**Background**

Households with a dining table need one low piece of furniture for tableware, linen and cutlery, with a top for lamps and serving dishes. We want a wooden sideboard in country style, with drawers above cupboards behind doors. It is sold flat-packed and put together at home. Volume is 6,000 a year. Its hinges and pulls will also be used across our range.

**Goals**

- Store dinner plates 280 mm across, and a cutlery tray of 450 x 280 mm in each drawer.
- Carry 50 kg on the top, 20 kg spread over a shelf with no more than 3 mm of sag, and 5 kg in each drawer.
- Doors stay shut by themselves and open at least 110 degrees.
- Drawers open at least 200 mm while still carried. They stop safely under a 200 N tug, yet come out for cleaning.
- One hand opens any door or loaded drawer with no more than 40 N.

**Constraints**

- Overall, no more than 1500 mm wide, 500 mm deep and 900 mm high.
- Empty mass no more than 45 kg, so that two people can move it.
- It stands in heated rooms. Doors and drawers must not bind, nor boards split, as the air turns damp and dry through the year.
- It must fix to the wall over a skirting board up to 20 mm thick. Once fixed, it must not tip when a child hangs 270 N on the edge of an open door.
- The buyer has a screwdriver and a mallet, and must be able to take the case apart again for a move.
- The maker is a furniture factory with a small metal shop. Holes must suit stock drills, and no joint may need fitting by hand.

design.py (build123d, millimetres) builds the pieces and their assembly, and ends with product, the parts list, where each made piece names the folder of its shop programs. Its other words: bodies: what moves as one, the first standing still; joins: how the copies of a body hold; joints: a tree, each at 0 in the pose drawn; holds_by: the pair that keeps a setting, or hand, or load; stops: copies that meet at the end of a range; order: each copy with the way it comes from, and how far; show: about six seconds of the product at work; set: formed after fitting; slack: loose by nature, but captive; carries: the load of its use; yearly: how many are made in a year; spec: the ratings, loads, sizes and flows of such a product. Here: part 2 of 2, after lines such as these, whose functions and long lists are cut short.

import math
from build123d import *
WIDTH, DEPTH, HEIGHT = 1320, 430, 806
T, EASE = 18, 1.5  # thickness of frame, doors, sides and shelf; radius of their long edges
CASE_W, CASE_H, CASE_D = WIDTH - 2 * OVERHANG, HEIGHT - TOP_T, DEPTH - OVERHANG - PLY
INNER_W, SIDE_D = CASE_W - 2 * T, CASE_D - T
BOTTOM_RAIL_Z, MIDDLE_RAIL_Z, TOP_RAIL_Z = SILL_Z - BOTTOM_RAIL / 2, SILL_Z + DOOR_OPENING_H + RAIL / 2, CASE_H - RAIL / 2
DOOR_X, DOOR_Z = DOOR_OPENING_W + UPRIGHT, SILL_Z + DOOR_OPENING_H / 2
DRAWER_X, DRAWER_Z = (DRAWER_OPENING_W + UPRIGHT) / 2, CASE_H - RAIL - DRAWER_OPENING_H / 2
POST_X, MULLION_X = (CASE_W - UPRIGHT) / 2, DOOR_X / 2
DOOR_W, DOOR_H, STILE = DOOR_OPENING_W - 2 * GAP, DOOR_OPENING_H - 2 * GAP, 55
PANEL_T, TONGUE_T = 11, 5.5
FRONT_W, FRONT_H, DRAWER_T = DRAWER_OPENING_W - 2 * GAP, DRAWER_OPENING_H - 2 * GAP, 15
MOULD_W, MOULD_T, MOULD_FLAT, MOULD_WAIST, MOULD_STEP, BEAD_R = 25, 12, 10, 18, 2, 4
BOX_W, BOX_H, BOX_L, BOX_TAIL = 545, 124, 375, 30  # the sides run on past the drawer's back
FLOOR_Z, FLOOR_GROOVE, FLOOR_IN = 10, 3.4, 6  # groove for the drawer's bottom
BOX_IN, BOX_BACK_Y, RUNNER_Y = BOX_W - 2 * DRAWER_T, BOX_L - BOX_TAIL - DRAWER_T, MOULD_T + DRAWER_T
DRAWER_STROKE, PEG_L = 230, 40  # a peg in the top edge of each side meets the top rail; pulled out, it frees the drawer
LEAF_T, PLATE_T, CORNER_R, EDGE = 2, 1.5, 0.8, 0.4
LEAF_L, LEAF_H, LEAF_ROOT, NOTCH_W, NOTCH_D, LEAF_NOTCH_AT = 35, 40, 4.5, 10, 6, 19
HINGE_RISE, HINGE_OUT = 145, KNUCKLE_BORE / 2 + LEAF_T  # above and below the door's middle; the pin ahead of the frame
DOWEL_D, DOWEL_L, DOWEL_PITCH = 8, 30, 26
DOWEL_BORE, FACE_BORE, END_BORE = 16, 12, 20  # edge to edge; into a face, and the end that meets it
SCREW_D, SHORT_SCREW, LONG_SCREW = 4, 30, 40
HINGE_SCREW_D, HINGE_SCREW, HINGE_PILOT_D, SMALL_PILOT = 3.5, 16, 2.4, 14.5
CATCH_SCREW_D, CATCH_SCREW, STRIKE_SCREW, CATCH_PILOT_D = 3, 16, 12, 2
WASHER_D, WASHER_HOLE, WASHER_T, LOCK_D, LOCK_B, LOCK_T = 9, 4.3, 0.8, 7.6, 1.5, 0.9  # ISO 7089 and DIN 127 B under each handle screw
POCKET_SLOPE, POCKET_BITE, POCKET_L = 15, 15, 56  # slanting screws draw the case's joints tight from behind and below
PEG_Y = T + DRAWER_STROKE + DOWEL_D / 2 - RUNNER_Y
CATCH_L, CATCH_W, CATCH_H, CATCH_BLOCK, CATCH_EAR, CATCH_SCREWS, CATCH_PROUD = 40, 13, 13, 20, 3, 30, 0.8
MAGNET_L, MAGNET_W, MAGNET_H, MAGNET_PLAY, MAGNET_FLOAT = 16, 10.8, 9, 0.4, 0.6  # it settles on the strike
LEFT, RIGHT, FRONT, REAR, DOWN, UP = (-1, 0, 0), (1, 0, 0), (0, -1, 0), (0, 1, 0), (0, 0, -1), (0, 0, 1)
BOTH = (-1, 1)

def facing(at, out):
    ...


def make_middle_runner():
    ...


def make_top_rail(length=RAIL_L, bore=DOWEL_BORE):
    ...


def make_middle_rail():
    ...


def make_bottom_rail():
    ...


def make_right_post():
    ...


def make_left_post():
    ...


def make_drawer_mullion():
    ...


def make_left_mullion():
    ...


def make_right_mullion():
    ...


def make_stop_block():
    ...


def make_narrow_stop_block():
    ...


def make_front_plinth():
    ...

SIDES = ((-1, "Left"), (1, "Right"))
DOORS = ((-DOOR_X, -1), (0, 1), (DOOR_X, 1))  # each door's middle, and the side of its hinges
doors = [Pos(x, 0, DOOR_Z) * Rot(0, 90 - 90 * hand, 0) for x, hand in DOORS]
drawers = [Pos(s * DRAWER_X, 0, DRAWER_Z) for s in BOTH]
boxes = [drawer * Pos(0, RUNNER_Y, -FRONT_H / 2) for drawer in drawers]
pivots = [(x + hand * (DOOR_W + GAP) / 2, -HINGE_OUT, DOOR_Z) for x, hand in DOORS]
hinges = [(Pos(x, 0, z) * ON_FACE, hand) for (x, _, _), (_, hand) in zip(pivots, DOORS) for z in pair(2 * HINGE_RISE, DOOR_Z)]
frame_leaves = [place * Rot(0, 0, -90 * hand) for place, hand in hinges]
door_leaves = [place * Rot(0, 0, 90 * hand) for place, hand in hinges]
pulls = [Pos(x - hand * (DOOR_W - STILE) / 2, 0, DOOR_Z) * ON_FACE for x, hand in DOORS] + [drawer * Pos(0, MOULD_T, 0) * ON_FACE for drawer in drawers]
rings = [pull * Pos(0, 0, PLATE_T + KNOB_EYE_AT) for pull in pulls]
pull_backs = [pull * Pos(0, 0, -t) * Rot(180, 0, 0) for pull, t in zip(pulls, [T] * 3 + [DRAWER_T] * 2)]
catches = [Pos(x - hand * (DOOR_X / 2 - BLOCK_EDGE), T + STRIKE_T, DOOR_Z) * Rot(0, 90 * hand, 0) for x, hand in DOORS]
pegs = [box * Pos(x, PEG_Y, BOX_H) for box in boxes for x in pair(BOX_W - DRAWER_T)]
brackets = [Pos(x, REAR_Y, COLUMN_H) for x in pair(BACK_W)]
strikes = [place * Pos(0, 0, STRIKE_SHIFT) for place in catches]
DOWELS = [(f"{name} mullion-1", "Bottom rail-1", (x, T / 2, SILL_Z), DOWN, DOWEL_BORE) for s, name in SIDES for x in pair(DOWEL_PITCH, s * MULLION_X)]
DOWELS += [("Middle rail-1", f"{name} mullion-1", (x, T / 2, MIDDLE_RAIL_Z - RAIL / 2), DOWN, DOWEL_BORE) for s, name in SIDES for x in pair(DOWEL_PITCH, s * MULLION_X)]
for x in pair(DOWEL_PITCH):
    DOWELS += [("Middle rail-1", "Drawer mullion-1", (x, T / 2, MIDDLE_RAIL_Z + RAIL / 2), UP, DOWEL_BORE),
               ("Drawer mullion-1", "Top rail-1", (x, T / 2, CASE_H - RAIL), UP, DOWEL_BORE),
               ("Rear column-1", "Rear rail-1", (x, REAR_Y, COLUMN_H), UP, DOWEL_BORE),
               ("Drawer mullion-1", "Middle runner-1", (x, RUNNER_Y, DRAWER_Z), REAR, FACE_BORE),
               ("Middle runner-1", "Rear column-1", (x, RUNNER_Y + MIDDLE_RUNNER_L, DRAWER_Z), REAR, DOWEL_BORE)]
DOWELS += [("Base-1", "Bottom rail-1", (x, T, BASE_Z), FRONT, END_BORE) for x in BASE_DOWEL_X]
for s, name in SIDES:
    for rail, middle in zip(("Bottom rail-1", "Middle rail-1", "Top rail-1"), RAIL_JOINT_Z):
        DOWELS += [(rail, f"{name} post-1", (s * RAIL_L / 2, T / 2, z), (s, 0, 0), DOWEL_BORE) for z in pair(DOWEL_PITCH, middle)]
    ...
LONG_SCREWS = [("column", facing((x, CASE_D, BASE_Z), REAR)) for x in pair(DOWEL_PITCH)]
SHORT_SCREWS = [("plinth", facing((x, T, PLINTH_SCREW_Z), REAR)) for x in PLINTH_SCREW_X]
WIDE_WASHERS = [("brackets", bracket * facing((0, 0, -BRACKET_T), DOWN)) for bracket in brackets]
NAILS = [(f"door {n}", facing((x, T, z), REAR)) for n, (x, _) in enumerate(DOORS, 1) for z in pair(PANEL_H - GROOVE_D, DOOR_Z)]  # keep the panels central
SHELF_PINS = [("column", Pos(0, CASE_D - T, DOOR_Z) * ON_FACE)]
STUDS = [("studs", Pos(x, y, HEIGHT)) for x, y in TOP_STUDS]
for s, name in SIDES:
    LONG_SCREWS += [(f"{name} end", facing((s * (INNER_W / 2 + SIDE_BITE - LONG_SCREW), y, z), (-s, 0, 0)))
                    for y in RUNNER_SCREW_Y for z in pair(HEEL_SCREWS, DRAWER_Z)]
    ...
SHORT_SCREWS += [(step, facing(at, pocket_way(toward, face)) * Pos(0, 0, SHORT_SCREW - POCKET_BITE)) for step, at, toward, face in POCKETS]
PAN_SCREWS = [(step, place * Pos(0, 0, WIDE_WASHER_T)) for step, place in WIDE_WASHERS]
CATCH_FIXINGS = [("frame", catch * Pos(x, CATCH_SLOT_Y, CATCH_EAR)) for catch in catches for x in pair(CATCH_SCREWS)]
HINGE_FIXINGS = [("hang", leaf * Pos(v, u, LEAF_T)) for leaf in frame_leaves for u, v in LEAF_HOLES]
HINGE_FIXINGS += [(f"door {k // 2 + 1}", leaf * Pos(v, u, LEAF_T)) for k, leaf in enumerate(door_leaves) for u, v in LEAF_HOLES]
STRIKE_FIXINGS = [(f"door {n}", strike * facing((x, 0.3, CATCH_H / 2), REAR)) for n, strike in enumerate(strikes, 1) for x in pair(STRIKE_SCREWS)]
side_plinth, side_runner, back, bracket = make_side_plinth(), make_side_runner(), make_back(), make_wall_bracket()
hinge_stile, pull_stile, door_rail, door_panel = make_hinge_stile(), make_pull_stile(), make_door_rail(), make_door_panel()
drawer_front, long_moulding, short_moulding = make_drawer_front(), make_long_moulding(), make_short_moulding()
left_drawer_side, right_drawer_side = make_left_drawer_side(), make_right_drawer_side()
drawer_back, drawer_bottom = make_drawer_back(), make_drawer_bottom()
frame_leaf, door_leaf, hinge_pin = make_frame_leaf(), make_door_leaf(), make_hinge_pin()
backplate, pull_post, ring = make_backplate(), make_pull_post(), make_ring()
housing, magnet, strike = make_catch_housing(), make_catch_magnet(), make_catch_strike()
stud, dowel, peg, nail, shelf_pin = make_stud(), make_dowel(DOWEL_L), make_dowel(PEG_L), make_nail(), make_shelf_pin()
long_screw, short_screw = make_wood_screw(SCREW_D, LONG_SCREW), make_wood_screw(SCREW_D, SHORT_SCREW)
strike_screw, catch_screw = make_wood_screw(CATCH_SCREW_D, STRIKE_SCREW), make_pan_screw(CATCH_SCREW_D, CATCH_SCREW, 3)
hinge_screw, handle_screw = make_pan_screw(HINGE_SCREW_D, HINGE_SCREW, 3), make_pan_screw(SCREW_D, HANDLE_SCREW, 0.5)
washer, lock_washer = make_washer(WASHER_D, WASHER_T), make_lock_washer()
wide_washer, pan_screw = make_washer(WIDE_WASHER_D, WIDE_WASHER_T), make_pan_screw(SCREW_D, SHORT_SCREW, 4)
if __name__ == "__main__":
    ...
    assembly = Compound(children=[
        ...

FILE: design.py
        *[Pos(s * INNER_W / 2, RUNNER_Y, DRAWER_Z) * Rot(0, 90 - 90 * s, 0) * side_runner for s in BOTH],  # Side runner
        Pos(0, RUNNER_Y, DRAWER_Z) * make_middle_runner(),  # Middle runner-1
        Pos(-POST_X, 0, 0) * make_left_post(),  # Left post-1
        Pos(POST_X, 0, 0) * make_right_post(),  # Right post-1

        Pos(0, T / 2, TOP_RAIL_Z) * make_top_rail(),  # Top rail-1
        Pos(0, T / 2, MIDDLE_RAIL_Z) * make_middle_rail(),  # Middle rail-1
        Pos(0, T / 2, BOTTOM_RAIL_Z) * make_bottom_rail(),  # Bottom rail-1
        Pos(0, 0, DRAWER_Z) * make_drawer_mullion(),  # Drawer mullion-1
        Pos(-MULLION_X, 0, DOOR_Z) * make_left_mullion(),  # Left mullion-1
        Pos(MULLION_X, 0, DOOR_Z) * make_right_mullion(),  # Right mullion-1
        Pos(-MULLION_X, T, DOOR_Z) * make_stop_block(),  # Stop block-1
        Pos(MULLION_X, T, DOOR_Z) * make_narrow_stop_block(),  # Narrow stop block-1
        make_front_plinth(),  # Front plinth-1
        *[Pos(s * CASE_W / 2, CASE_D / 2, 0) * Rot(0, 0, 90 - 90 * s) * side_plinth for s in BOTH],  # Side plinth
        *[door * Pos((DOOR_W - STILE) / 2, 0, 0) * hinge_stile for door in doors],  # Hinge stile
        *[door * Rot(0, 180, 0) * Pos((DOOR_W - STILE) / 2, 0, 0) * pull_stile for door in doors],  # Pull stile
        *[Pos(x, 0, DOOR_Z) * Rot(0, a, 0) * Pos((DOOR_H - STILE) / 2, 0, 0) * door_rail for x, _ in DOORS for a in (90, -90)],  # Door rail
        *[door * Pos(0, (T + TONGUE_T) / 2 - PANEL_T, 0) * door_panel for door in doors],  # Door panel
        *[drawer * Pos(0, MOULD_T, 0) * drawer_front for drawer in drawers],  # Drawer front
        *[drawer * Rot(0, a, 0) * Pos(-FRONT_H / 2, 0, 0) * long_moulding for drawer in drawers for a in (90, -90)],  # Long moulding
        *[drawer * Rot(0, a, 0) * Pos(-FRONT_W / 2, 0, 0) * short_moulding for drawer in drawers for a in (0, 180)],  # Short moulding
        *[box * Pos((DRAWER_T - BOX_W) / 2, 0, 0) * left_drawer_side for box in boxes],  # Left drawer side
        *[box * Pos((BOX_W - DRAWER_T) / 2, 0, 0) * right_drawer_side for box in boxes],  # Right drawer side
        *[box * Pos(0, BOX_BACK_Y, 0) * drawer_back for box in boxes],  # Drawer back
        *[box * Pos(0, BOX_BACK_Y / 2, FLOOR_Z) * drawer_bottom for box in boxes],  # Drawer bottom
        *[place * frame_leaf for place in frame_leaves],  # Frame leaf
        *[place * door_leaf for place in door_leaves],  # Door leaf
        *[Pos(0, -HINGE_OUT, LEAF_H / 2) * Pos(place.position) * hinge_pin for place, _ in hinges],  # Hinge pin
        *[place * backplate for place in pulls],  # Backplate
        *[place * Pos(0, 0, PLATE_T) * pull_post for place in pulls],  # Pull post
        *[place * ring for place in rings],  # Ring
        *[place * washer for place in pull_backs],  # Washer
        *[place * Pos(0, 0, WASHER_T) * lock_washer for place in pull_backs],  # Lock washer
        *[place * Pos(0, 0, WASHER_T + LOCK_T) * handle_screw for place in pull_backs],  # Handle screw
        *[place * housing for place in catches],  # Catch housing
        *[place * magnet for place in catches],  # Catch magnet
        *[place * strike for place in strikes],  # Catch strike
        *[facing(at, way) * Pos(0, 0, DOWEL_BORE - depth) * dowel for _, _, at, way, depth in DOWELS],  # Dowel
        *[place * peg for place in pegs],  # Stop peg
        *[place * bracket for place in brackets],  # Wall bracket
        *[place * wide_washer for _, place in WIDE_WASHERS],  # Wide washer
        *[place * pan_screw for _, place in PAN_SCREWS],  # Pan screw
        *[place * long_screw for _, place in LONG_SCREWS],  # Long screw
        *[place * short_screw for _, place in SHORT_SCREWS],  # Short screw
        *[place * hinge_screw for _, place in HINGE_FIXINGS],  # Hinge screw
        *[place * catch_screw for _, place in CATCH_FIXINGS],  # Catch screw
        *[place * strike_screw for _, place in STRIKE_FIXINGS],  # Strike screw
        *[place * nail for _, place in NAILS],  # Nail
        *[place * shelf_pin for _, place in SHELF_PINS],  # Shelf pin
        *[place * stud for _, place in STUDS],  # Stud
    ])


# ---------------------------------------------------------------- product

FIXINGS = {"Long screw": LONG_SCREWS, "Short screw": SHORT_SCREWS, "Wide washer": WIDE_WASHERS, "Pan screw": PAN_SCREWS, "Hinge screw": HINGE_FIXINGS,
           "Catch screw": CATCH_FIXINGS, "Strike screw": STRIKE_FIXINGS, "Nail": NAILS, "Shelf pin": SHELF_PINS, "Stud": STUDS}


def put(way, *copies, travel=60):
    return {"put": list(copies), "from": way, "travel": travel}


def fix(step, reach=POCKET_L + T):
    """Drives the fixings of one step, those that point the same way together."""
    ways = {}
    for name, rows in FIXINGS.items():
        for n, (tag, place) in enumerate(rows, 1):
            if tag == step:
                ways.setdefault((name, tuple(round(c, 5) for c in Plane(place).z_dir)), []).append(f"{name}-{n}")
    return [put(way, *copies, travel=reach if name in ("Long screw", "Short screw") else SHORT_SCREW + 2) for (name, way), copies in ways.items()]


def dowel_into(*pieces):
    ways = {}
    for n, (first, _, _, way, _) in enumerate(DOWELS, 1):
        if first in pieces:
            ways.setdefault(way, []).append(f"Dowel-{n}")
    return [put(way, *copies, travel=DOWEL_L) for way, copies in ways.items()]


def end_steps(n, s, name):
    """A side with its post, runner and shelf pins, and then its way onto the rails and base."""
    side = f"{name} side-1"
    steps = [{"put": [side]}, *dowel_into(side), put(FRONT, f"{name} post-1"), put((-s, 0, 0), f"Side runner-{n}"), *fix(f"{name} end")]
    return [{"group": f"{name} end", "steps": steps}, put((s, 0, 0), f"@{name} end")]

def fit_peg(n):
    """It is pushed in by hand with the drawer half open; its way is drawn with the drawer shut, through the cupboard"""
    inward, behind = 2 * DRAWER_T * (1 if n % 2 else -1), BOX_L - BOX_TAIL + DOWEL_D - PEG_Y
    return {"put": [f"Stop peg-{n}"], "path": [[0, 0, PEG_L / 2 + 1], [inward, 0, 0], [0, behind, 0], [0, 0, -2 * BOX_H], [0, -DEPTH, 0]]}


def fit_pull(n):
    return [put(FRONT, f"Backplate-{n}"), put(FRONT, f"Pull post-{n}"),
            *[put(REAR, f"{name}-{n}") for name in ("Washer", "Lock washer", "Handle screw")], put(FRONT, f"Ring-{n}")]


def door_steps(n, hand):
    low, high = 2 * n - 1, 2 * n
    pin_hinges = [{"group": f"hinge {k}", "steps": [{"put": [f"Frame leaf-{k}"]}, put(FRONT, f"Door leaf-{k}"), put(UP, f"Hinge pin-{k}")]} for k in (low, high)]
    return [{"put": [f"Door rail-{low}"]}, put(UP, f"Door panel-{n}"), put(UP, f"Door rail-{high}"),
            put((hand, 0, 0), f"Hinge stile-{n}"), put((-hand, 0, 0), f"Pull stile-{n}"), *fit_pull(n), put(REAR, f"Catch strike-{n}"),
            *pin_hinges, put(FRONT, f"@hinge {low}"), put(FRONT, f"@hinge {high}"), *fix(f"door {n}")]


def drawer_steps(n):
    strips = [[f"{kind} moulding-{k}" for k in (2 * n - 1, 2 * n)] for kind in ("Long", "Short")]
    return [{"put": [f"Drawer front-{n}"]}, put(FRONT, *strips[0]), put(FRONT, *strips[1]), *fit_pull(n + 3),
            put(DOWN, f"Left drawer side-{n}", f"Right drawer side-{n}", travel=FRONT_H), put(REAR, f"Drawer bottom-{n}", travel=BOX_L + 20),
            put(REAR, f"Drawer back-{n}"), *fix(f"drawer {n}")]


def carried(steps):
    """The copies of a door or drawer that move with it."""
    return [copy for step in steps for copy in step.get("put", []) if not copy.startswith(("@", "Ring"))]


def made(material, finish, *names):
    return {name: {"folder": name.lower().replace(" ", "_"), "material": material, "finish": finish} for name in names}


def pan_wood_screw(d, length, grams):
    return {"bought": f"pan-head wood screw {d} x {length}, cross recess", "material": "mild steel", "finish": "#7d7462 steel", "grams": grams,
            "threads": [{"male": True, "d": d, "pitch": -0.45 * d, "from": [0, 0, 0], "to": [0, 0, -length]}]}


GREY = "#aeaaa0 paint"  # grey wax on pine
BROWN = "oak"  # the colour of brown wax on pine
GUNMETAL = "#6b6d70 steel"  # darkened nickel plate
CATCH = "magnetic catch 40 x 13, strike plate 30 x 12, 3 kg"
GLUED = [(f"{name} side-1", f"{name} post-1") for _, name in SIDES]
CARRIERS = ["door 1", "door 2", "door 3", "drawer 1", "drawer 2"]
DOOR_SWING = 176

product = {
    "name": "Pine sideboard with two drawers and three doors",
    "yearly": 6000,
    "pieces": {
        **made("pine", BROWN, "Top"),
        **made("pine", GREY, "Left side", "Right side", "Left post", "Right post", "Top rail", "Middle rail", "Bottom rail", "Drawer mullion",
               "Left mullion", "Right mullion", "Front plinth", "Side plinth", "Hinge stile", "Pull stile", "Door rail", "Door panel",
               "Drawer front", "Long moulding", "Short moulding"),
        **made("pine", "pine", "Base", "Shelf", "Rear column", "Rear rail", "Side runner", "Middle runner", "Stop block", "Narrow stop block",
               "Left drawer side", "Right drawer side", "Drawer back"),
        **made("plywood", "plywood", "Back", "Drawer bottom"),
        **made("mild steel S235", GUNMETAL, "Frame leaf", "Door leaf"),
        **made("steel DC01", GUNMETAL, "Backplate"),
        **made("cold-heading steel C10C", GUNMETAL, "Hinge pin", "Pull post"),
        "Ring": {"folder": "ring", "material": "mild steel S235", "finish": GUNMETAL, "set": True},
        "Handle screw": {"bought": "ISO7045 M4x16"},
        "Washer": {"bought": "ISO7089 M4"},
        "Lock washer": {"bought": "spring lock washer M4, DIN 127 B, 4.1 x 7.6 x 0.9", "material": "zinc steel", "finish": "zinc steel", "grams": 0.186},
        "Long screw": {"bought": "WOOD 4x40"},
        "Short screw": {"bought": "WOOD 4x30"},
        "Strike screw": {"bought": "WOOD 3x12"},
        "Hinge screw": pan_wood_screw(HINGE_SCREW_D, HINGE_SCREW, 1.3),
        "Catch screw": pan_wood_screw(CATCH_SCREW_D, CATCH_SCREW, 1),
        "Pan screw": pan_wood_screw(SCREW_D, SHORT_SCREW, 2.8),
        "Wide washer": {"bought": "large or penny washer M4, 16 x 1.2, zinc steel", "material": "mild steel", "finish": "zinc steel", "grams": 1.76},
        "Wall bracket": {"bought": "slotted angle bracket 50 x 25 x 16, 2 thick, zinc steel", "material": "mild steel", "finish": "zinc steel", "grams": 15},
        "Dowel": {"bought": "wood dowel 8 x 30, beech, fluted", "material": "beech", "finish": "beech", "grams": 1},
        "Stop peg": {"bought": "wood dowel 8 x 40, beech, fluted", "material": "beech", "finish": "beech", "grams": 1.3},
        "Nail": {"bought": "nail 1.2 x 15, flat head 2.8, steel", "material": "mild steel wire", "finish": "bright steel", "grams": 0.15},
        "Stud": {"bought": "decorative furniture stud 25, domed, 3 x 10 shank, pewter finish", "material": "mild steel", "finish": "#8b9092 steel", "grams": 3},
        "Shelf pin": {"bought": "angle shelf support 16 x 16, 5 mm pin, 15 kg", "material": "mild steel", "finish": "nickel", "grams": 6},
        "Catch housing": {"bought": CATCH, "material": "abs", "finish": "brown plastic", "grams": 2.6},
        "Catch magnet": {"bought": CATCH, "material": "ferrite magnet between mild steel poles", "finish": "zinc steel", "grams": 8.1},
        "Catch strike": {"bought": CATCH, "material": "mild steel", "finish": "zinc steel", "grams": 3.2},
    },
    "bodies": {
        "case": ["Base-1"],
        **{f"door {n}": carried(door_steps(n, hand)) + [f"Door leaf-{2 * n - 1}", f"Door leaf-{2 * n}"] for n, (_, hand) in enumerate(DOORS, 1)},
        **{f"drawer {n}": carried(drawer_steps(n)) + [f"Stop peg-{2 * n - 1}", f"Stop peg-{2 * n}"] for n in (1, 2)},
        **{f"ring {n}": [f"Ring-{n}"] for n in range(1, 6)},
        **{f"magnet {n}": [f"Catch magnet-{n}"] for n in (1, 2, 3)},
    },
    "joins": [
        # The factory glues each dowel into its first piece before the wax; in its mate it stays dry, except between a side and its post.
        *[[f"Dowel-{n}", row[0], "glue"] for n, row in enumerate(DOWELS, 1)],
        *[[f"Dowel-{n}", row[1], "glue"] for n, row in enumerate(DOWELS, 1) if row[:2] in GLUED],
        *[[side, post, "glue"] for side, post in GLUED],
        *[[f"Stop peg-{2 * n - 1 + k}", f"{name} drawer side-{n}", "rests"] for n in (1, 2) for k, (_, name) in enumerate(SIDES)],
        *[[f"Door rail-{k}", f"{stile}-{(k + 1) // 2}", "glue"] for k in range(1, 7) for stile in ("Hinge stile", "Pull stile")],
        # The short mouldings cross the front's grain and are glued over their middle 75 only; the join names the whole face
        *[[f"{kind} moulding-{k}", f"Drawer front-{(k + 1) // 2}", "glue"] for k in range(1, 5) for kind in ("Long", "Short")],
        *[[f"{name} drawer side-{n}", f"Drawer front-{n}", "glue"] for n in (1, 2) for _, name in SIDES],
        *[[f"Hinge pin-{k}", f"Frame leaf-{k}", "press"] for k in range(1, 7)],
        # The studs are hammered in like nails
        *[[f"Stud-{n}", piece, "press"] for n, piece in enumerate(["Top-1"] * 4 + ["Left post-1", "Front plinth-1", "Right post-1", "Front plinth-1"], 1)],
        *[["Shelf-1", f"Shelf pin-{n}", "rests"] for n in range(1, 8)],
    ],
    "joints": [
        *[{"name": f"door {n}", "type": "hinge", "on": "case", "moves": f"door {n}", "at": at, "axis": [0, 0, hand], "range": [0, DOOR_SWING],
           "holds_by": [f"Catch magnet-{n}", f"Catch strike-{n}"]} for n, (at, (_, hand)) in enumerate(zip(pivots, DOORS), 1)],
        *[{"name": f"drawer {n}", "type": "slide", "on": "case", "moves": f"drawer {n}", "at": tuple(drawer.position), "axis": FRONT,
           "range": [0, DRAWER_STROKE]} for n, drawer in enumerate(drawers, 1)],
        *[{"name": f"ring {n}", "type": "hinge", "on": body, "moves": f"ring {n}", "at": tuple(ring_place.position), "axis": LEFT, "slack": True}
          for n, (body, ring_place) in enumerate(zip(CARRIERS, rings), 1)],
        *[{"name": f"magnet {n}", "type": "slide", "on": "case", "moves": f"magnet {n}", "at": tuple((place * Pos(0, 0, CATCH_H / 2)).position),
           "axis": REAR, "range": [0, MAGNET_FLOAT]} for n, place in enumerate(catches, 1)],
    ],
    "stops": [
        *[{"joint": f"door {n}", "at": 0, "between": [f"Pull stile-{n}", block]} for n, block in enumerate(["Stop block-1"] * 2 + ["Narrow stop block-1"], 1)],
        # The doors have no stay: they fold back until the hinges' screw heads meet, or the middle one meets its neighbour's pull.
        {"joint": "door 1", "at": DOOR_SWING, "between": ["Hinge screw-19", "Hinge screw-1"]},
        {"joint": "door 2", "at": DOOR_SWING, "between": ["Door panel-2", "Pull post-3"]},
        {"joint": "door 3", "at": DOOR_SWING, "between": ["Hinge screw-31", "Hinge screw-13"]},
        *[{"joint": f"drawer {n}", "at": 0, "between": [f"Drawer front-{n}", f"Side runner-{n}"]} for n in (1, 2)],
        *[{"joint": f"drawer {n}", "at": DRAWER_STROKE, "between": [f"Stop peg-{2 * n}", "Top rail-1"]} for n in (1, 2)],
    ],
    "order": [
        {"put": ["Base-1"]}, put(REAR, "Rear column-1"), *fix("column"), *dowel_into("Base-1", "Rear column-1"),
        put(UP, "Rear rail-1"), *dowel_into("Rear rail-1"),
        {"group": "frame", "steps": [
            {"put": ["Middle rail-1"]}, *dowel_into("Middle rail-1"), put(DOWN, "Left mullion-1", "Right mullion-1"), put(UP, "Drawer mullion-1"),
            *dowel_into("Left mullion-1", "Right mullion-1", "Drawer mullion-1"), put(DOWN, "Bottom rail-1"), put(UP, "Top rail-1"), *fix("mullions"),
            *dowel_into("Bottom rail-1", "Top rail-1"), put(REAR, "Stop block-1", "Narrow stop block-1"), put(REAR, "Middle runner-1"),
            *[put(REAR, f"Catch housing-{n}", f"Catch magnet-{n}") for n in (1, 2, 3)], *fix("frame"), *dowel_into("Middle runner-1")]},
        put(FRONT, "@frame", travel=CASE_D), *fix("base"), put(LEFT, "Shelf-1", travel=CASE_W),
        *[step for n, (s, name) in enumerate(SIDES, 1) for step in end_steps(n, s, name)], *fix("ends"), *fix("underside", DEPTH),
        put(FRONT, "Front plinth-1"), put(LEFT, "Side plinth-1"), put(RIGHT, "Side plinth-2"), *fix("plinth"), put(UP, "Top-1"), *fix("top"),
        put(REAR, "Wall bracket-1", "Wall bracket-2"), *fix("brackets"), put(REAR, "Back-1"), put(REAR, "Back-2"), *fix("back"),
        *[step for n in (1, 2) for step in ({"group": f"drawer {n}", "steps": drawer_steps(n)}, put(FRONT, f"@drawer {n}", travel=CASE_D))],
        *[fit_peg(n) for n in range(1, 5)],
        *[step for n, (_, hand) in enumerate(DOORS, 1) for step in ({"group": f"door {n}", "steps": door_steps(n, hand)}, put(FRONT, f"@door {n}"))],
        *fix("hang"),
        *fix("studs"),
    ],
    "show": [
        {"move": {f"ring {n}": 60 for n in range(1, 6)}, "seconds": 0.6},
        {"move": {"drawer 1": DRAWER_STROKE / 2, "drawer 2": DRAWER_STROKE}, "seconds": 1.2},
        {"move": {"door 1": 110, "door 2": 80, "door 3": 110}, "seconds": 1.8},
        {"move": {body: 0 for body in CARRIERS}, "seconds": 1.8},
        {"move": {f"ring {n}": 0 for n in range(1, 6)}, "seconds": 0.6},
    ],
    "carries": [{"on": ["Top-1"], "newtons": 500}, {"on": ["Shelf-1"], "newtons": 200}, {"on": ["Base-1"], "newtons": 300},
                {"on": ["Drawer bottom-1", "Drawer bottom-2"], "newtons": 100}],
    "spec": {"size": [WIDTH, DEPTH, HEIGHT],  # over the wood, without the studs' domes and the nails' heads
             "loads": [{"joint": "drawer 1", "newtons": 200}]},
}
